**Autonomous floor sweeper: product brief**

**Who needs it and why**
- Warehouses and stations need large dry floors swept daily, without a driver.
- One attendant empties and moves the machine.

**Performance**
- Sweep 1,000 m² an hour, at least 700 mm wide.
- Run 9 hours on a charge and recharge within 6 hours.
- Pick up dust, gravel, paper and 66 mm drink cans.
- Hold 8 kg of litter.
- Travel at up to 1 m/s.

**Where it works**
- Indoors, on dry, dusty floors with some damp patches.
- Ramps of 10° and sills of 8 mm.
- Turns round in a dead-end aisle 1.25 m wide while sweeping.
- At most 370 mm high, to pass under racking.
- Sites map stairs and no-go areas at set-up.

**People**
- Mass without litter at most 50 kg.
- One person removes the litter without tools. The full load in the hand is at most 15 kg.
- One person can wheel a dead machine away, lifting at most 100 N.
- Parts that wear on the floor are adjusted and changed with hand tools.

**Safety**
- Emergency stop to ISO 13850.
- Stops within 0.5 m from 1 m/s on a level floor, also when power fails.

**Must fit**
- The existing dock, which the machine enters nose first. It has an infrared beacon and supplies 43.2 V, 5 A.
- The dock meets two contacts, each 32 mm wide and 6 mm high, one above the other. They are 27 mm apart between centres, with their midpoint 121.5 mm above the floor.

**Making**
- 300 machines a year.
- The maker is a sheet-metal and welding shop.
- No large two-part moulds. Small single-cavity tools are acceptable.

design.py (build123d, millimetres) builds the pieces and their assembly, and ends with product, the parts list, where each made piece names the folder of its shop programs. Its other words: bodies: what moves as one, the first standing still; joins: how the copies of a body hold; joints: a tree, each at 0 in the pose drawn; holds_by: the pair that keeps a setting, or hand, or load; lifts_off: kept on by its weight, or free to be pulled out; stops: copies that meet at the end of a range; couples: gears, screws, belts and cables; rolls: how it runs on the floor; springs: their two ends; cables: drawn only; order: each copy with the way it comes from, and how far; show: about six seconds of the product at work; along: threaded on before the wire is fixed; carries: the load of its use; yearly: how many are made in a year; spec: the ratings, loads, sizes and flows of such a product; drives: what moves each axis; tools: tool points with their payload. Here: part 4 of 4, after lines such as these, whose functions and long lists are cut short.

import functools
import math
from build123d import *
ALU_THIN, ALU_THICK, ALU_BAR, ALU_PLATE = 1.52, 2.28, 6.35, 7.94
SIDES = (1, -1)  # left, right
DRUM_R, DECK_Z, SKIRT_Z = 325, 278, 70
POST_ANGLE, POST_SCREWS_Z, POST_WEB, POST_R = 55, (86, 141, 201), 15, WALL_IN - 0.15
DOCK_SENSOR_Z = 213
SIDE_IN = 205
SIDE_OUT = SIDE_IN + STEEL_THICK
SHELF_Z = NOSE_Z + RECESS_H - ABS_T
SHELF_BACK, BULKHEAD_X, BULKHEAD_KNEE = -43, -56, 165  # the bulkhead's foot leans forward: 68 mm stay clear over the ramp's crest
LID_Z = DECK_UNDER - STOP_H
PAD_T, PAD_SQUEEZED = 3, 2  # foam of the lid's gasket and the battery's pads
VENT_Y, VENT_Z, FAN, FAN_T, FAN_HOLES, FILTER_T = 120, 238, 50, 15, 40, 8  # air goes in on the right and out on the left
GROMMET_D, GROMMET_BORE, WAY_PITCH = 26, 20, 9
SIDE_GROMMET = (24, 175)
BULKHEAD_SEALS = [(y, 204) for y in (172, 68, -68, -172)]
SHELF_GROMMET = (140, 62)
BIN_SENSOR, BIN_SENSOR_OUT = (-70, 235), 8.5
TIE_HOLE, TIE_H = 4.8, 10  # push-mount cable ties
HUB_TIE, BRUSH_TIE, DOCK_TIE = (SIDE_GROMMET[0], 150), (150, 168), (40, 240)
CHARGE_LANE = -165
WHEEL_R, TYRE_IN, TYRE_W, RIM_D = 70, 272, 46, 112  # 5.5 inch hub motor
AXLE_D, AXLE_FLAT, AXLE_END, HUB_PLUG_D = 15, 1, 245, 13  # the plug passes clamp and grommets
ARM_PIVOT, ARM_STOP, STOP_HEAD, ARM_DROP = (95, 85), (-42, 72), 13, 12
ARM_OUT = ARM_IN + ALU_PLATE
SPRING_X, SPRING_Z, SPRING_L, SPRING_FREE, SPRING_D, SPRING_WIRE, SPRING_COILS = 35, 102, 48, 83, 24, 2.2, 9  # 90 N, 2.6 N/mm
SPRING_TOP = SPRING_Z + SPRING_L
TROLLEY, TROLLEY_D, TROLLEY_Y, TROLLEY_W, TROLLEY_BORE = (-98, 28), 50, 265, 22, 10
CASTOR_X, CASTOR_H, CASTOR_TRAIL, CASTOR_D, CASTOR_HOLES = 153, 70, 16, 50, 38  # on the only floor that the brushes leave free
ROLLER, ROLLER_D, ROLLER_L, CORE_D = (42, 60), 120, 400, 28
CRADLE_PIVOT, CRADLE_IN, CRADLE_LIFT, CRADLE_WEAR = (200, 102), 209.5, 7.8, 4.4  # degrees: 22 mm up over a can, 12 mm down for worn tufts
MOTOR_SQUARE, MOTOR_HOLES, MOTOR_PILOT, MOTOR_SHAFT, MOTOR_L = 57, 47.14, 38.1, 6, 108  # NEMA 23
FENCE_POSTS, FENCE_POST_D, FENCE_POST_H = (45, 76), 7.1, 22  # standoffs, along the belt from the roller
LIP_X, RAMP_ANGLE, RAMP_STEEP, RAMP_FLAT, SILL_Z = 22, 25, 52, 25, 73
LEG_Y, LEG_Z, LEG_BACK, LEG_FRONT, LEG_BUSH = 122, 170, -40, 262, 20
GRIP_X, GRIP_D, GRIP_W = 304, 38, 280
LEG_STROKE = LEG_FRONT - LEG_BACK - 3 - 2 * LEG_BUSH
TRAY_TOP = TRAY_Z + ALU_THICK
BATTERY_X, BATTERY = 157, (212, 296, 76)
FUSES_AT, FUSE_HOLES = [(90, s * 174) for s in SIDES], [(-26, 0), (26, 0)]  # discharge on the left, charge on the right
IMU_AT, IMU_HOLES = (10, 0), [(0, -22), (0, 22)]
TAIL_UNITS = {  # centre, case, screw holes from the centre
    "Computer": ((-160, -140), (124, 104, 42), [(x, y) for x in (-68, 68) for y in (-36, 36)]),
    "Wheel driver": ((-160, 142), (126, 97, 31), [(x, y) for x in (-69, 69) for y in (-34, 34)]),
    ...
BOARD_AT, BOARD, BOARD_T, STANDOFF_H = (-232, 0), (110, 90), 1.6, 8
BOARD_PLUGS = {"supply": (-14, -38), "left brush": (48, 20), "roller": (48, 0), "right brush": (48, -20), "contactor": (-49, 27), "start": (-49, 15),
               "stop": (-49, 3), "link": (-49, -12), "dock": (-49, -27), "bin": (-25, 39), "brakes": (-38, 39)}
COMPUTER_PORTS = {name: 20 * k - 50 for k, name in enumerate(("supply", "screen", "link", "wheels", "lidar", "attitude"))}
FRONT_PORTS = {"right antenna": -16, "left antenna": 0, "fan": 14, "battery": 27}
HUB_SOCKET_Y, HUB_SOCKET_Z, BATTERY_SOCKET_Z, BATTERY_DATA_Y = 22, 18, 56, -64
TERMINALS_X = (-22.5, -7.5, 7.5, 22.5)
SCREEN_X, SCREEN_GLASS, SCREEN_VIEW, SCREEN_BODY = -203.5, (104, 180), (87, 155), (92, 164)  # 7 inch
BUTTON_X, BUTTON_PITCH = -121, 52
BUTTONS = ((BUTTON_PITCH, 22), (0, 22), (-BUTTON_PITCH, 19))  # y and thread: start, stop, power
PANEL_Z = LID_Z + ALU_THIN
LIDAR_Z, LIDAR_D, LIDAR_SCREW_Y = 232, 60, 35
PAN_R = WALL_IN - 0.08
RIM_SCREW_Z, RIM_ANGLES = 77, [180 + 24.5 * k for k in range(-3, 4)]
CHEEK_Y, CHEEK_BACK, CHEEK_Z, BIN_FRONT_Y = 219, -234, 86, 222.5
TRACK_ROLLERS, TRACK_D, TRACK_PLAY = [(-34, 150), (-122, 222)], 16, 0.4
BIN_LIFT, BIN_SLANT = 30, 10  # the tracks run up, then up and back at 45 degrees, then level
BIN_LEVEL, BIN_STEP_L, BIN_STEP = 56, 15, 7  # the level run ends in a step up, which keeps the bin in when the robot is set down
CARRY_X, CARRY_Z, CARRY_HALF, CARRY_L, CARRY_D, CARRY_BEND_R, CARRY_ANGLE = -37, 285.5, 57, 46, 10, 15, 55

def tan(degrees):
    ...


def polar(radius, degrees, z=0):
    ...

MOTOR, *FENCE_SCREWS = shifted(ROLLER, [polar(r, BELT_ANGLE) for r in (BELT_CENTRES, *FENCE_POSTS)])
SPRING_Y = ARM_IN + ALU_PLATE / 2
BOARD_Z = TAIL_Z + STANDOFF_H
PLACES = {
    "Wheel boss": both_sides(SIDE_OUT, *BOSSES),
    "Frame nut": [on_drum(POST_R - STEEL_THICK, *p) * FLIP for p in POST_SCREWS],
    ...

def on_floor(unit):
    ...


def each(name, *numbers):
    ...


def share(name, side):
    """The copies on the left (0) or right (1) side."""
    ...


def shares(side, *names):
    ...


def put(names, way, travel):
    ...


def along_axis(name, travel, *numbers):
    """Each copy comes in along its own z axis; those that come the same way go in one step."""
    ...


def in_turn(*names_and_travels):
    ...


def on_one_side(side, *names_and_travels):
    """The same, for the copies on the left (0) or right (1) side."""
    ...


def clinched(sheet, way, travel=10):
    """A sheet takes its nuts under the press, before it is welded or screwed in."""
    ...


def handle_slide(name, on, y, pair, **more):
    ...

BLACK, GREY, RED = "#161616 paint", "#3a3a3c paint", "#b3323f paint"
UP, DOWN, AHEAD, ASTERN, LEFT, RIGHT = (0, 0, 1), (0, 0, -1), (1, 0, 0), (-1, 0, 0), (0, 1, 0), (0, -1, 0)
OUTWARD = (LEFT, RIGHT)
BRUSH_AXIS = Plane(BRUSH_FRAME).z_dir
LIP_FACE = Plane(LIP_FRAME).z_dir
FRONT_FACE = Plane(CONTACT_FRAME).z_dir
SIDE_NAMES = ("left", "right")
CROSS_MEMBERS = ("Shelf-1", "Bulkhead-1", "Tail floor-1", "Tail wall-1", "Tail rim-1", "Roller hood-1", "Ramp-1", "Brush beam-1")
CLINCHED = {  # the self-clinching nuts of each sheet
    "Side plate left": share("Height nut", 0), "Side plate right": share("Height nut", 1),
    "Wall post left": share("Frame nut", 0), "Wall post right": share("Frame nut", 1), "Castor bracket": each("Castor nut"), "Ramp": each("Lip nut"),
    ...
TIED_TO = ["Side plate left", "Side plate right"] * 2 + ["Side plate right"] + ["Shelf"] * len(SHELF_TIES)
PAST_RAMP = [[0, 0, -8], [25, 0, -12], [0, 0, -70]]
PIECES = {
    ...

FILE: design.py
    **{name: {"bought": size} for name, size in {
        "Clamp screw": "ISO4762 M4x12", "Roller screw": "ISO4762 M4x25", "Roller nut": "ISO10511 M4", "Axle set screw": "ISO4026 M5x8", "Roller set screw": "ISO4026 M4x16",
        "Motor set screw": "ISO4026 M3x6", "Stop screw": "ISO4762 M8x16", "Stop nut": "ISO7040 M8", "Bin castor nut": "ISO10511 M4", "Rim nut": "ISO10511 M4", "Post nut": "ISO7040 M6",
        "Bin sensor nut": "ISO4035 M8x1", "Trolley washer": "ISO7089 M6", "Handle nut": "CLINCH M5", "Tray nut": "CLINCH M4", "Floor nut": "CLINCH M4", "Lid nut": "CLINCH M3", "Lip nut": "CLINCH M3", "Small nut": "CLINCH M3",
        "Frame nut": "CLINCH M4", "Height nut": "CLINCH M5", "Track nut": "CLINCH M5", "Castor nut": "CLINCH M5", "Trolley nut": "ISO7040 M6", "Contact washer": "DIN137 M3",
        "Housing screw": "ISO10642 M4x6", "Standoff": "STANDOFF M3x8", "Belt guard post": f"STANDOFF M4x{FENCE_POST_H}", "Insert": "INSERT M4x6", "Carry pin": "ISO2338 4x20", "Rubber stop": "FOOT 10x3"}.items()},
    "Rivet": {"bought": f"RIVET 3x{2 * ALU_THICK}", "finish": GREY},
}

JOINS = [
    # the frame stands in its own tabs and slots, and is MIG stitch welded; the aluminium covers are TIG welded along the rim and ground
    *[[member, f"Side plate {side}-1", "weld"] for member in CROSS_MEMBERS for side in SIDE_NAMES],
    *[[a + "-1", b + "-1", "weld"] for a, b in (("Bulkhead", "Shelf"), ("Tail floor", "Bulkhead"), ("Tail wall", "Tail floor"), ("Roller hood", "Shelf"), ("Brush beam", "Shelf"),
                                                ("Castor bracket", "Shelf"), ("Castor bracket", "Brush beam"), ("Castor bracket", "Roller hood"), ("Lidar seat", "Bulkhead"),
                                                ("Tail rim", "Bulkhead"), ("Tail rim", "Tail wall"), ("Front wall", "Front deck"), ("Bin wall", "Bin deck"), ("Bin rib", "Bin deck"))],
    *[[copy, f"Side plate {side}-1", "weld"] for k, side in enumerate(SIDE_NAMES) for copy in (*share("Wheel boss", k), f"Wall post {side}-1")],
    *[[f"Pivot pin-{n}", f"Wheel plate-{n}", "weld"] for n in (1, 2)],
    *[[copy, "Front deck-1", "weld"] for copy in each("Guard lug")],
    *[[copy, other, "weld"] for copy in each("Bin front") for other in ("Bin deck-1", "Bin wall-1")],
    *[[copy, sheet + "-1", "press"] for sheet, names in CLINCHED.items() for copy in names],
    *[[copy, f"Nose block-{k + 1}", "press"] for k in (0, 1) for copy in share("Insert", k)],  # melted in with a hot tip
    *[[f"Bearing inner ring-{n}", "Roller shaft-1", "press"] for n in (1, 2)],
    *[[copy, f"Pivot hub-{k + 1}", "press"] for k in (0, 1) for copy in share("Pivot bush", k)],
    *[[f"Carry pin-{n}", f"Carry post-{n}", "press"] for n in (1, 2)],
    ["Sill seal-1", "Ramp-1", "glue"], ["Lid gasket-1", "Tail rim-1", "glue"],
    *[[copy, "Nose-1", "glue"] for copy in each("Nose block") + each("Antenna")],
    *[[copy, "Tail lid-1", "glue"] for copy in ["Screen-1", *each("Rubber stop")]],
    *[[copy, "Battery tray-1", "glue"] for copy in ["Battery pad-1", *each("Battery cushion")]],
    *[[copy, sheet + "-1", "snap"] for copy, sheet in zip(each("Cable tie"), TIED_TO)],
    *[[f"{name}-{k + 1}", f"Side plate {side}-1", how] for k, side in enumerate(SIDE_NAMES) for name, how in (("Bin seal", "glue"), ("Side grommet", "snap"), ("Cradle bush", "press"))],
    *[[copy, "Bulkhead-1", "snap"] for copy in each("Cable seal")], ["Grommet-1", "Shelf-1", "snap"],
]

ORDER = [
    # frame
    clinched("Shelf", DOWN), clinched("Bulkhead", ASTERN), clinched("Lidar seat", DOWN), clinched("Tail floor", DOWN, 12), clinched("Tail rim", DOWN),
    clinched("Castor bracket", UP, 80), clinched("Ramp", LIP_FACE), clinched("Side plate left", RIGHT), clinched("Side plate right", LEFT),
    *[clinched(f"Wall post {side}", polar(-1, s * POST_ANGLE), 90) for side, s in zip(SIDE_NAMES, SIDES)],
    {"put": ["@side plate right"]}, put("@shelf", LEFT, 20), put("@bulkhead", LEFT, 20), put("@lidar seat", AHEAD, 20),
    put("@castor bracket", DOWN, 40), put("Roller hood-1", LEFT, 20), put("@tail floor", LEFT, 20), put("@ramp", LEFT, 20), put("@side plate left", LEFT, 30),
    put("Tail wall-1", ASTERN, 60), put("@tail rim", UP, 20), {"put": ["Brush beam-1"], "path": [[8, 0, 0], [0, 0, -140]]},
    *[put(f"@wall post {side}", way, 30) for side, way in zip(SIDE_NAMES, OUTWARD)],
    *along_axis("Wheel boss", 20),
    *[put(f"Side grommet-{k + 1}", OUTWARD[1 - k], 12) for k in (0, 1)], put(each("Cable seal"), ASTERN, 12), put("Grommet-1", DOWN, 12),
    *along_axis("Cable tie", 12),
    *[put(f"Bin runner-{k + 1}", OUTWARD[k], 20) for k in (0, 1)], *[step for n in range(len(PLACES["Runner screw"])) for step in along_axis("Runner screw", 35, n + 1)],
    # cradle and roller
    *along_axis("Cradle bush", 10), put("Cross shaft-1", LEFT, 440), clinched("Cradle arm left", RIGHT, 30),
    {"put": ["@cradle arm left"], "path": [[0, 8, 0], [0, 0, -150]]}, {"put": ["Cradle arm right-1"], "path": [[0, -8, 0], [0, 0, -150]]},
    *in_turn(("Cradle washer", 10), ("Cradle screw", 20), ("Height stop", 15), ("Height screw", 15)),
    {"group": "shaft", "steps": [{"put": ["Roller shaft-1"]}, *[put([f"Bearing inner ring-{k + 1}", f"Bearing outer ring-{k + 1}"], OUTWARD[k], 40) for k in (0, 1)]]},
    put("@shaft", LEFT, 460), *along_axis("Bearing housing", 40), *along_axis("Housing screw", 20),
    {"put": ["Roller motor-1", "Roller motor shaft-1"], "path": [[0, -24, 0], [0, 0, -140]]}, *along_axis("Motor screw", 15),
    put("Roller pulley-1", LEFT, 30), *along_axis("Roller set screw", 45), put("Motor pulley-1", LEFT, 24), *along_axis("Motor set screw", 12),
    {"put": ["Belt-1"], "in_place": "wound"},  # laid over the flanges with the motor slid back, then tensioned
    put("Belt guard-1", LEFT, 20), *along_axis("Belt guard screw", 15),
    {"group": "upper half", "steps": [{"put": ["Roller half-2"]}, *along_axis("Roller nut", 60)]},
    {"put": ["@upper half"], "turn": {"at": [ROLLER[0], 0, ROLLER[1]], "axis": LEFT, "angle": 180}, "path": PAST_RAMP},
    {"put": ["Roller half-1"], "path": PAST_RAMP}, *along_axis("Roller screw", 60),
    put("Lip-1", (polar(1, RAMP_ANGLE).X, 0, -polar(1, RAMP_ANGLE).Y), 30), put("Lip strip-1", -LIP_FACE, 15), *along_axis("Lip screw", 15),
    put("Sill seal-1", ASTERN, 15),
    *[put(f"{name}-{k + 1}", OUTWARD[k], 20) for name in ("Skirt", "Skirt strip") for k in (0, 1)], *along_axis("Skirt screw", 15),
    # wheels
    put(["Castor plate-1", "Castor fork-1", "Castor wheel-1"], DOWN, 70), *along_axis("Castor screw", 15),
    *[step for k, side in enumerate(SIDE_NAMES) for step in (
        {"group": f"{side} plate", "steps": [{"put": [f"Wheel plate-{k + 1}"]}, *on_one_side(k, ("Pivot pin", 10), ("Stop screw", 25), ("Stop nut", 15))]},
        put(f"@{side} plate", OUTWARD[k], 30),
        {"group": f"{side} arm", "steps": [  # the spring is squeezed as the arm goes over its stop
            {"put": [f"Wheel arm-{k + 1}"]}, *on_one_side(k, ("Pivot hub", 15), ("Pivot hub screw", 30), ("Pivot bush", 20), ("Axle clamp", 20), ("Clamp screw", 20)),
            put(f"Wheel spring-{k + 1}", UP, 15), put(f"Spring seat-{k + 1}", UP, 15)]},
        put(f"@{side} arm", OUTWARD[k], 35))],
    *in_turn(("Plate screw", 25), ("Pivot washer", 10), ("Pivot screw", 20), ("Seat screw", 20)),
    *[put(shares(k, "Hub stator", "Hub brake", "Hub rotor", "Tyre"), OUTWARD[k], 50) for k in (0, 1)],
    *in_turn(("Axle set screw", 20), ("Wheel cap", 20), ("Cap screw", 15), ("Trolley axle", 20), ("Trolley wheel", 30), ("Trolley washer", 15), ("Trolley screw", 65),
             ("Trolley nut", 10), ("Bin seal", 20)),
    # brush drives, pull handle, electronics
    *[put([f"Gearmotor-{n}", f"Gearmotor shaft-{n}"], BRUSH_AXIS, 60) for n in (1, 2)], *along_axis("Gearmotor screw", 15),
    put("Attitude sensor-1", AHEAD, 60), *along_axis("Sensor screw", 15),
    {"put": ["Handle housing-1", *each("Handle tube"), "Handle grip-1"], "path": [[0, 0, 25], [400, 0, 0]]}, *along_axis("Handle screw", 15),
    put([name + "-1" for name in TAIL_UNITS], UP, 110), *along_axis("Unit screw", 15),
    put("Control board-1", UP, 100), *along_axis("Board screw", 15), put("Bin sensor-1", LEFT, 45), {"put": ["Bin sensor nut-1"], "path": [[0, -40, 0], [-15, 0, 0], [0, 0, 80]]},
    put("Fan-1", ASTERN, 20), *in_turn(("Air filter", 12), ("Filter screw", 20), ("Fan screw", 20)), put("Lid gasket-1", UP, 10),
    {"group": "panel", "steps": [
        {"put": ["Tail lid-1"]}, put("Screen-1", UP, 30), put("Button plate-1", UP, 10), put(each("Rubber stop"), UP, 10),
        put(["Start button-1", "Stop button-1", "Power button-1"], UP, 50), *along_axis("Button nut", 45), *along_axis("Power button nut", 45)]},
    put("@panel", UP, 60), *along_axis("Lid screw", 15),
    # nose, battery, front cover, side brushes
    {"group": "nose", "steps": [
        {"put": ["Nose-1"]}, put(each("Nose block"), UP, 20), *along_axis("Insert", 12), put(each("Antenna"), DOWN, 130),
        put("Contact backing-1", -FRONT_FACE, 30), *along_axis("Charging contact", 15), *along_axis("Contact washer", 20), *along_axis("Contact screw", 20)]},
    put("@nose", AHEAD, 200),
    {"group": "tray", "steps": [{"put": ["Battery tray-1"]}, *along_axis("Tray nut", 6), put("Battery pad-1", UP, 30), *along_axis("Battery cushion", 10)]},
    put("@tray", UP, 100), *along_axis("Tray screw", 15), put(["Fuse holder-1", "Charge fuse holder-1"], UP, 90), *along_axis("Fuse screw", 15),
    put("Battery-1", UP, 90), put("Battery strap-1", UP, 90), *along_axis("Strap screw", 15),
    put("Lidar-1", UP, 60), *along_axis("Lidar screw", 15),
    {"group": "front cover", "steps": [
        {"put": ["Front deck-1"]}, put(each("Guard lug"), DOWN, 30), put("Front wall-1", DOWN, 30), put("Lidar guard-1", UP, 80), *along_axis("Guard screw", 12),
        put("Dock sensor-1", AHEAD, 30), *along_axis("Dock sensor nut", 30)]},
    put("@front cover", UP, 260), *along_axis("Wall screw", 15),
    *[put(each(name), -BRUSH_AXIS, 60) for name in ("Thread guard", "Side brush", "Brush spacer")], *in_turn(("Brush washer", 10), ("Brush screw", 20)),
    # bin
    {"group": "carry handle", "steps": [{"put": ["Carry handle-1"]}, put(each("Carry post"), DOWN, 30), *along_axis("Carry pin", 25)]},
    {"group": "pan", "steps": [
        {"put": ["Bin pan-1"]}, *[put(shares(k, "Bin castor fork", "Bin castor wheel"), DOWN, 45) for k in (0, 1)], *in_turn(("Bin castor screw", 20), ("Bin castor nut", 12))]},
    *[{"group": f"{side} cheek", "steps": [
        {"put": [f"Bin cheek {side}-1"]}, *on_one_side(k, ("Track nut", 10)),
        *[put([stud, roller], OUTWARD[1 - k], 12) for stud, roller in zip(share("Track stud", k), share("Track roller", k))]]} for k, side in enumerate(SIDE_NAMES)],
    {"group": "bin", "steps": [
        {"put": ["Bin deck-1"]}, put("Bin rib-1", DOWN, 30), put("Bin wall-1", DOWN, 30), put(each("Bin front"), AHEAD, 20),
        put("@carry handle", UP, 30), *along_axis("Post nut", 15),
        *[put(f"@{side} cheek", DOWN, 210) for side in SIDE_NAMES], *along_axis("Rivet", 12),
        put("@pan", DOWN, 80), *along_axis("Rim screw", 20),
        *[{"put": [copy], "path": [polar(-8, a), (0, polar(-0.6 * PAN_R, a).Y, 2), (0, 0, 40), (400, 0, 0)]} for copy, a in zip(each("Rim nut"), RIM_ANGLES)]]},
    {"put": ["@bin"], "path": [[0, 0, BIN_LIFT], [-BIN_SLANT, 0, BIN_SLANT], [-BIN_LEVEL, 0, 0], [-BIN_STEP_L, 0, BIN_STEP], [-260, 0, 0]]},
]


# ================================================================ harness
def cable(d, finish, *corners, ends_on="frame", riding=1):
    """A cable along straight runs, with bends of a little over three diameters. Its last points ride on the body that it ends on."""
    corners = [Vector(p) for p in corners]
    ways = [(b - a).normalized() for a, b in zip(corners, corners[1:])]
    through = [(corners[0], ways[0])]
    for corner, a, b in zip(corners[1:], ways, ways[1:]):
        setback = 3.1 * d * tan(a.get_angle(b) / 2)
        through += [(corner - a * setback, a), (corner + b * setback, b)]
    through.append((corners[-1], ways[-1]))
    return {"d": d, "finish": finish, "through": [["frame" if k < len(through) - riding else ends_on, *p] for k, p in enumerate(through)]}


def through_seal(seal, left, high, inside=-72, outside=-30):
    """A lead's way through the bulkhead, from the tail forward."""
    y, z = BULKHEAD_SEALS[seal][0] + left * WAY_PITCH / 2, BULKHEAD_SEALS[seal][1] + high * WAY_PITCH / 2
    return [(inside, y, z), (outside, y, z)]


def socket(name, x, y, z):
    return on_floor(name).position + (x, y, z)


def rise(point, z):
    """From a socket that looks up or down to the height of the run."""
    point = Vector(point)
    return [point, (point.X, point.Y, z)]


def plug(name, z, aside=0):
    return rise(Vector(BOARD_AT) + (*BOARD_PLUGS[name], BOARD_Z + BOARD_T + 6) + (aside, 0, 0), z)


def port(name, y):
    start = socket("Computer", COMPUTER_PORTS[name], 57, 24)
    return [start, (start.X, y, start.Z)]


def front_port(name, x):
    start = socket("Computer", 67, FRONT_PORTS[name], 24)
    return [start, (x, start.Y, start.Z)]


def terminal(way, pole, z):
    return rise(socket("Terminal block", TERMINALS_X[way], -5 * pole, 24), z)


def to_brush_converter(side, pole):
    """Down to its input (1) or output (-1)."""
    end = socket("Brush converter", -37, 16 * side - 4 * pole, 14)
    return [*rise(end - (14, 0, 0), 212)[::-1], end]


def switch(k, aside=0):
    return rise((BUTTON_X, BUTTONS[k][0] + aside, PANEL_Z - 36), 227)


def to_hub(s):
    """From the tie it hangs in a loop, which lets the wheel drop."""
    x, z = SIDE_GROMMET
    y = s * (SIDE_OUT + TIE_H)
    return [(x, s * 180, z), (x, y, z), (x, y, 134), (-28, s * 222, 104), (0, s * 222, WHEEL_R), (0, s * AXLE_END, WHEEL_R)]


def to_gearmotor(s):
    end = (PLACES["Gearmotor"][SIDES.index(s)] * Pos(-37, 0, 66)).position
    y, z = s * (SIDE_IN - TIE_H), BRUSH_TIE[1]
    return [(-140, s * 33, 220), *through_seal(1 if s > 0 else 2, s, 1, -85), (15, s * 143, 200), (50, s * 143, z), (125, y, z), (190, y, z), (225, end.Y, end.Z), end]


def from_antenna(s):
    start = PLACES["Antenna"][SIDES.index(s)].position - (0, 0, 2)
    return [*rise(start, 185), (230, s * 190, 185), (170, s * 190, 180), (48, s * 190, 180)]


def from_contact(k, lane):
    """Starts in a ring lug under the screw's head"""
    start, z = (PLACES["Contact screw"][2 * k + 1] * Pos(0, 0, 1.65)).position, SHELF_Z + TIE_H
    return [start, start - (12, 0, 0), (start.X - 12, lane, start.Z), (335, lane, z), (36, lane, z)]


BATTERY_PLUG = Vector(BATTERY_X - 70, BATTERY[1] / 2 + 10, TRAY_TOP + PAD_SQUEEZED + BATTERY_SOCKET_Z)
BATTERY_DATA = Vector(BATTERY_X - BATTERY[0] / 2 - 6, BATTERY_DATA_Y, BATTERY_PLUG.Z)
FUSE_IN, FUSE_OUT, CHARGE_OUT, CHARGE_IN = (Vector(*at, TRAY_TOP + 31) + (x, 0, 0) for at in FUSES_AT for x in (11, -11))
HUB_SOCKETS = [socket("Wheel driver", 70, s * HUB_SOCKET_Y, HUB_SOCKET_Z) for s in SIDES]
PLUS, MINUS, SHEATH = "red rubber", "black rubber", "grey rubber"
POLES = ((1, PLUS), (-1, MINUS))

# Rails
#   38.4 V, 30 A: battery, fuse in the plus lead, terminal block (4 mm2). From there, each on its own fuse: the contactor and the wheel
#     driver (2 x 8 A peak, 20 A), the brush converter (10 A) and the logic converter (3 A). The power button switches both converters,
#     and with the 24 V the contactor's coil. Nothing is joined to the frame; no voltage is over 44 V.
#   24 V, 10 A: brush converter to the control board; through its fuse and stop relay to three MOSFET channels, which limit the roller to
#     5.3 A and each side brush to 1.8 A, and run all three at half speed. The right brush's lead has its cores crossed, so that both brushes turn inward.
#     The converter's leads, in and out, are single cores of 1.5 mm2.
#   24 V, 1.1 A, behind a resettable fuse on the board: the stop loop, with the coils of latch relay, stop relay and contactor, and both
#     wheel brakes (0.25 A each, by way of the wheel driver's brake outputs). The bin sensor has a resettable fuse of 0.1 A.
#   12 V, 4 A: logic converter to the computer, which feeds screen, lidar and fan (12 V) and the attitude sensor (USB).
#   5 V, 0.5 A: made on the control board for its controller, the link and the dock sensor.
#   43.2 V, 5 A from the dock: two nose contacts, and a 7.5 A fuse, to the battery's charge port. The BMS keeps it dead until the computer
#     reports the dock by CAN or the dock's own voltage wakes it, so that a flat or switched-off robot charges when it is pushed onto the dock.
#     By CAN it gives the computer state of charge, current and temperature.
# Each hub motor has one lead with three phases, Hall sensors, encoder and brake to its channel of the wheel driver, which takes CAN from the computer.
# One NC contact of the stop button lies in the stop loop's feed, the other in its return. Opening either cuts all five motors and lets the
#   wheel brakes clamp. The computer keeps running. The latch relay stays out until Start is pressed. A welded contact is found by the controller, which senses
#   the brush rail, and by the wheel driver, which reports its supply.
# Start button, bin sensor and dock sensor are inputs of the control board, which takes RS-485 from the computer.
# Each lead ends in a keyed plug or a lug, drawn as one with its socket; the leads to the tail's lid have slack to lift it
CABLES = [
    cable(4, PLUS, (FUSE_IN.X, BATTERY_PLUG.Y, BATTERY_PLUG.Z), *rise(FUSE_IN, BATTERY_PLUG.Z)[::-1]),
    cable(4, PLUS, *rise(FUSE_OUT, 238), (5, 168, 238), *through_seal(0, -1, 1)[::-1], *terminal(3, 1, 211)[::-1]),
    cable(4, MINUS, BATTERY_PLUG - (9, 0, 0), BATTERY_PLUG + (-9, 30, 0), (10, 182, 249), *through_seal(0, 1, 1, -76)[::-1], *terminal(3, -1, 211)[::-1]),
    cable(4, PLUS, *terminal(0, 1, 240), *rise(socket("Contactor", 10, -11, 51), 240)[::-1]),
    cable(4, PLUS, *rise(socket("Contactor", 10, 11, 51), 240), socket("Wheel driver", -93, 9, 69), socket("Wheel driver", -93, 9, 16), socket("Wheel driver", -70, 9, 16)),
    cable(4, MINUS, *terminal(0, -1, 215), (-247, 161, 215), socket("Wheel driver", -87, 19, 16), socket("Wheel driver", -70, 19, 16)),
    # converters
    *[cable(2.5, colour, *terminal(2, pole, 212), *to_brush_converter(1, pole)) for pole, colour in POLES],
    *[cable(2.5, colour, *plug("supply", 212 - 2 * pole, 2 * pole), (-178, -36 - 3 * pole, 212), *to_brush_converter(-1, pole)) for pole, colour in POLES],
    cable(4, SHEATH, *terminal(1, 0, 222), *rise(socket("Logic converter", -4, 10, 29), 222)[::-1]),
    cable(4, SHEATH, *port("supply", -64), (-210, -64, 226), *rise(socket("Logic converter", 0, -10, 29), 226)[::-1]),
    # motors
    cable(6, MINUS, HUB_SOCKETS[0], HUB_SOCKETS[0] + (6, 0, 0), *through_seal(0, -1, -1, -68, -20), *to_hub(1), ends_on="left arm", riding=3),
    cable(6, MINUS, HUB_SOCKETS[1], HUB_SOCKETS[1] + (21, 0, 0), (-69, -60, 184), (-81, -124, 183), *through_seal(3, 1, -1, -81, -20), *to_hub(-1), ends_on="right arm", riding=3),
    *[cable(4, SHEATH, *plug(f"{side} brush", 220), *to_gearmotor(s)) for side, s in zip(SIDE_NAMES, SIDES)],
    cable(5, SHEATH, *plug("roller", 220), (-140, 14, 219), *through_seal(1, -1, -1, -80), (15, SHELF_GROMMET[1], SHELF_Z + TIE_H), (*SHELF_GROMMET, SHELF_Z + TIE_H),
          (MOTOR[0], SHELF_GROMMET[1], MOTOR[1]), (MOTOR[0], CRADLE_IN - MOTOR_L - 6, MOTOR[1]), ends_on="cradle", riding=2),
    # buttons and stop circuit
    cable(3, SHEATH, *switch(0), *plug("start", 230)[::-1]),
    cable(3.5, SHEATH, *switch(1), *plug("stop", 230)[::-1]),
    cable(3, SHEATH, *switch(2, -3), (-200, -78, 236), *rise(socket("Logic converter", 5, 10, 29), 236)[::-1]),
    cable(3, SHEATH, *switch(2, 3), *rise(socket("Brush converter", 18, -54, 20), 227)[::-1], socket("Brush converter", 18, -41, 20)),
    cable(3, SHEATH, *plug("contactor", 236), *rise(socket("Contactor", -10, 0, 51), 236)[::-1]),
    cable(3, SHEATH, *plug("brakes", 228), (-240, 60, 228), *rise(socket("Wheel driver", -80, -10, 16), 228)[::-1], socket("Wheel driver", -70, -10, 16)),
    cable(2, SHEATH, *front_port("fan", -84), (-84, -VENT_Y, VENT_Z), (BULKHEAD_X - FAN_T, -VENT_Y, VENT_Z)),
    # data and sensors
    cable(3, SHEATH, *front_port("battery", -82), (-82, -85, 212), *through_seal(2, 1, 1, -78), BATTERY_DATA - (30, 0, 0), BATTERY_DATA),
    cable(4, SHEATH, *port("screen", -64), (-190, -64, 222), (-145, -100, 222), (-145, -150, 222), (-195, -150, 222), *rise((SCREEN_X, -50, LID_Z - 18), 222)[::-1]),
    cable(3, SHEATH, *port("link", -55), (-242, -52, 205), *plug("link", 208)[::-1]),
    cable(3, SHEATH, *port("wheels", -60), (-150, -40, 209), (-150, 40, 209), socket("Wheel driver", 10, -77, 16), socket("Wheel driver", 10, -53, 16)),
    cable(4, SHEATH, *port("lidar", -64), *through_seal(2, 1, -1, -80, -22), *rise((0, 0, LIDAR_Z - 6), 200)[::-1]),
    cable(3, SHEATH, *port("attitude", -72), *through_seal(2, -1, -1, -80, -33), (-33, -72, 170), (-33, 0, SHELF_Z + 10), (IMU_AT[0] - 23, 0, SHELF_Z + 10)),
    cable(3, SHEATH, *plug("bin", 248), (-100, 120, 240), (BIN_SENSOR[0], 150, BIN_SENSOR[1]), (BIN_SENSOR[0], SIDE_OUT - 34, BIN_SENSOR[1])),
    cable(3, SHEATH, *plug("dock", 245), (-110, -176, 245), *through_seal(3, -1, 1, -75, -25), *[(x, TIE_H - SIDE_IN, DOCK_TIE[1]) for x in (15, 215)], (280, -135, 225),
          (285, 0, DOCK_SENSOR_Z), (DRUM_R - 22, 0, DOCK_SENSOR_Z)),
    cable(2, MINUS, *from_antenna(1), (20, 175, 215), (20, -150, 215), *through_seal(3, 1, 1, -86, -25)[::-1], *front_port("left antenna", -86)[::-1]),
    cable(2, MINUS, *from_antenna(-1), (30, -190, 200), *through_seal(3, -1, -1, -86, -25)[::-1], *front_port("right antenna", -86)[::-1]),
    # charging
    cable(2.5, PLUS, *from_contact(0, CHARGE_LANE - 2), (36, CHARGE_IN.Y, 236), *rise(CHARGE_IN, 236)[::-1]),
    cable(2.5, PLUS, *rise(CHARGE_OUT, BATTERY_PLUG.Z), (CHARGE_OUT.X, -BATTERY_PLUG.Y, BATTERY_PLUG.Z)),
    cable(2.5, MINUS, *from_contact(1, CHARGE_LANE + 2), *[(x, 5 - BATTERY_PLUG.Y, BATTERY_PLUG.Z) for x in (36, BATTERY_PLUG.X - 18)]),
]

product = {
    "name": "Autonomous floor sweeper",
    "yearly": 300,
    "pieces": PIECES,
    "bodies": {
        "frame": ["Shelf-1"],
        **{f"{side} arm": shares(k, "Wheel arm", "Pivot hub", "Pivot hub screw", "Pivot bush", "Axle clamp", "Clamp screw", "Axle set screw", "Hub stator", "Hub brake")
           for k, side in enumerate(SIDE_NAMES)},
        **{f"{side} wheel": shares(k, "Hub rotor", "Tyre", "Wheel cap", "Cap screw") for k, side in enumerate(SIDE_NAMES)},
        **{f"{side} brush": shares(k, "Gearmotor shaft", "Side brush", "Thread guard", "Brush spacer", "Brush washer", "Brush screw") for k, side in enumerate(SIDE_NAMES)},
        **{f"{side} trolley wheel": share("Trolley wheel", k) for k, side in enumerate(SIDE_NAMES)},
        "cradle": [c for name in ("Cross shaft", "Cradle arm left", "Cradle arm right", "Cradle washer", "Cradle screw", "Bearing housing", "Housing screw",
                                  "Bearing outer ring", "Roller motor", "Motor screw", "Belt", "Belt guard post", "Belt guard", "Belt guard screw") for c in each(name)],
        "roller": [c for name in ("Roller shaft", "Roller half", "Roller screw", "Roller nut", "Bearing inner ring", "Roller pulley", "Roller set screw") for c in each(name)],
        "roller motor": ["Roller motor shaft-1", "Motor pulley-1", "Motor set screw-1"],
        "castor fork": ["Castor fork-1"],
        "castor wheel": ["Castor wheel-1"],
        **{f"{side} handle tube": share("Handle tube", k) for k, side in enumerate(SIDE_NAMES)},
        "handle grip": ["Handle grip-1"],
        "bin": [c for name in ("Bin deck", "Bin rib", "Bin wall", "Bin front", "Bin cheek left", "Bin cheek right", "Rivet", "Bin pan", "Rim screw", "Rim nut",
                               "Track nut", "Track stud", "Bin castor fork", "Bin castor screw", "Bin castor nut", "Carry post", "Post nut", "Carry pin") for c in each(name)],
        **{copy.lower(): [copy] for copy in each("Track roller") + each("Bin castor wheel")},
        "carry handle": ["Carry handle-1"],
    },
    "joins": JOINS,
    "joints": [
        *[{"name": f"{side} arm", "type": "hinge", "on": "frame", "moves": f"{side} arm", "at": [ARM_PIVOT[0], s * ARM_OUT, ARM_PIVOT[1]], "axis": LEFT,
           "range": [-ARM_DROP, 0], "holds_by": "load"} for side, s in zip(SIDE_NAMES, SIDES)],
        *[{"name": f"{side} wheel", "type": "hinge", "on": f"{side} arm", "moves": f"{side} wheel", "at": [0, s * (TYRE_IN + TYRE_W / 2), WHEEL_R], "axis": LEFT}
          for side, s in zip(SIDE_NAMES, SIDES)],
        *[{"name": f"{side} brush", "type": "hinge", "on": "frame", "moves": f"{side} brush", "at": p.position, "axis": BRUSH_AXIS * -s}
          for side, s, p in zip(SIDE_NAMES, SIDES, PLACES["Gearmotor"])],
        # Its weight keeps the cradle on the height stops; raised, it leaves 67 mm under the roller's core
        {"name": "cradle", "type": "hinge", "on": "frame", "moves": "cradle", "at": [CRADLE_PIVOT[0], 0, CRADLE_PIVOT[1]], "axis": LEFT, "range": [0, CRADLE_LIFT], "holds_by": "load"},
        {"name": "roller", "type": "hinge", "on": "cradle", "moves": "roller", "at": [ROLLER[0], 0, ROLLER[1]], "axis": LEFT},
        {"name": "roller motor", "type": "hinge", "on": "cradle", "moves": "roller motor", "at": [MOTOR[0], CRADLE_IN, MOTOR[1]], "axis": LEFT},
        {"name": "castor swivel", "type": "hinge", "on": "frame", "moves": "castor fork", "at": [CASTOR_X, 0, CASTOR_H - 6], "axis": UP},
        {"name": "castor wheel", "type": "hinge", "on": "castor fork", "moves": "castor wheel", "at": [CASTOR_X - CASTOR_TRAIL, 0, CASTOR_D / 2], "axis": LEFT},
        *[{"name": f"{side} trolley wheel", "type": "hinge", "on": "frame", "moves": f"{side} trolley wheel", "at": [TROLLEY[0], s * (TROLLEY_Y + TROLLEY_W / 2), TROLLEY[1]], "axis": LEFT}
          for side, s in zip(SIDE_NAMES, SIDES)],
        # Both tubes run out together with the grip; spring pins in the bought handle hold each section at both ends
        handle_slide("left handle tube", "frame", LEG_Y, ["Handle tube-1", "Handle housing-1"]),
        handle_slide("right handle tube", "frame", -LEG_Y, ["Handle tube-2", "Handle housing-1"], after={"left handle tube": LEG_STROKE}),
        handle_slide("handle grip", "left handle tube", LEG_Y, ["Handle grip-1", "Handle tube-1"]),
        # The upright run of the bin's tracks, in which it also rides up at a ramp's foot; beyond it they lead the bin off backward or, as the robot
        # is tipped back, into the hitch, where it swings on its front rollers by up to 35 degrees
        {"name": "bin lift", "type": "slide", "on": "frame", "moves": "bin", "at": [TRACK_ROLLERS[0][0], CHEEK_Y, TRACK_ROLLERS[0][1]], "axis": UP, "range": [0, BIN_LIFT],
         "lifts_off": True, "holds_by": "hand"},
        *[{"name": copy.lower(), "type": "hinge", "on": "bin", "moves": copy.lower(), "at": place.position, "axis": LEFT}
          for name in ("Track roller", "Bin castor wheel") for copy, place in zip(each(name), PLACES[name])],
        # Its range on the robot; once the bin is off, the handle swings on forward and the bin hangs mouth up
        {"name": "carry handle", "type": "hinge", "on": "bin", "moves": "carry handle", "at": [CARRY_X, 0, CARRY_Z], "axis": LEFT, "range": [-58, 49], "holds_by": "posed"},
    ],
    "stops": [
        *[{"joint": f"{side} handle tube", "at": at, "between": [f"Handle tube-{k + 1}", "Handle housing-1"]} for k, side in enumerate(SIDE_NAMES) for at in (0, LEG_STROKE)],
        *[{"joint": "handle grip", "at": at, "between": ["Handle grip-1", "Handle tube-1"]} for at in (0, LEG_STROKE)],
        *[{"joint": f"{side} arm", "at": at, "between": [f"Wheel arm-{k + 1}", f"Stop screw-{k + 1}"]} for k, side in enumerate(SIDE_NAMES) for at in (0, -ARM_DROP)],
        {"joint": "cradle", "at": 0, "between": ["Cradle arm left-1", "Height stop-1"]},
        {"joint": "cradle", "at": CRADLE_LIFT, "between": ["Bearing housing-1", "Side plate left-1"]},
        {"joint": "bin lift", "at": 0, "between": ["Track roller-1", "Bin runner-1"]},
        {"joint": "carry handle", "at": -58, "between": ["Carry handle-1", "Bin deck-1"]},
        {"joint": "carry handle", "at": 49, "between": ["Carry handle-1", "Lidar guard-1"]},
    ],
    "springs": [{"copy": f"Wheel spring-{k + 1}", "from": [f"{side} arm", [SPRING_X, s * SPRING_Y, SPRING_Z]], "to": ["frame", [SPRING_X, s * SPRING_Y, SPRING_TOP]]}
                for k, (side, s) in enumerate(zip(SIDE_NAMES, SIDES))],
    "couples": [{"follows": "roller motor", "drive": "roller", "between": ["Motor pulley-1", "Roller pulley-1"], "belt": "Belt-1"}],
    "drives": [  # peaks are set by the current limits; the roller's figures are those behind its 4:1 belt
        *[{"joint": f"{side} wheel", "by": [f"Hub stator-{k + 1}", f"Hub rotor-{k + 1}"], "rated": 4, "peak": 10, "speed": 820, "brake": True} for k, side in enumerate(SIDE_NAMES)],
        *[{"joint": f"{side} brush", "by": [f"Gearmotor-{k + 1}", f"Gearmotor shaft-{k + 1}"], "rated": 1.8, "peak": 2.5, "speed": 600} for k, side in enumerate(SIDE_NAMES)],
        {"joint": "roller", "by": ["Roller motor-1", "Roller motor shaft-1"], "rated": 0.85, "peak": 1.4, "speed": 3750},
    ],
    "tools": [{"on": "Bin pan-1", "at": [-170, 0, 60], "payload_kg": 8}],  # a bin full of litter, an estimate
    "carries": [{"on": ["Bin pan-1"], "newtons": 80}],
    # The trolley wheels stand 3 mm above the floor: they keep the robot from tipping back, and carry it when it is tipped up 13 to 35 degrees by its
    # pull handle. The bin is then either off, or trails from the hitch in its runners, on its own castors.
    "rolls": {"along": AHEAD, "wheels": [["left wheel", "Tyre-1"], ["right wheel", "Tyre-2"], ["castor wheel", "Castor wheel-1"]]},
    "cables": CABLES,
    "order": ORDER,
    "show": [
        {"move": {"roll": 600, "left brush": 1080, "right brush": 1080, "roller": 3600}, "seconds": 2.5, "steady": True},
        {"move": {"roll": 700, "left brush": 1260, "right brush": 1260, "roller": 4320, "cradle": CRADLE_LIFT}, "seconds": 0.5, "steady": True},
        {"move": {"roll": 800, "left brush": 1440, "right brush": 1440, "roller": 5040, "cradle": 0}, "seconds": 0.5, "steady": True},
        {"move": {"carry handle": 35}, "seconds": 0.5},
        {"move": {"bin lift": BIN_LIFT}, "seconds": 0.6},
        {"move": {"bin lift": 0, "carry handle": 0}, "seconds": 0.6},
        {"move": dict.fromkeys(("left handle tube", "right handle tube", "handle grip"), LEG_STROKE), "seconds": 1.3},
    ],
    "spec": {"size": [None, None, 325], "grams": 40000, "volts": 38.4, "watts": 104, "run_hours": 9,
             "loads": [{"on": "Carry handle-1", "newtons": 110, "way": UP}, {"on": "Handle grip-1", "newtons": 70, "way": UP, "at": [GRIP_X, 0, LEG_Z]}]},
}
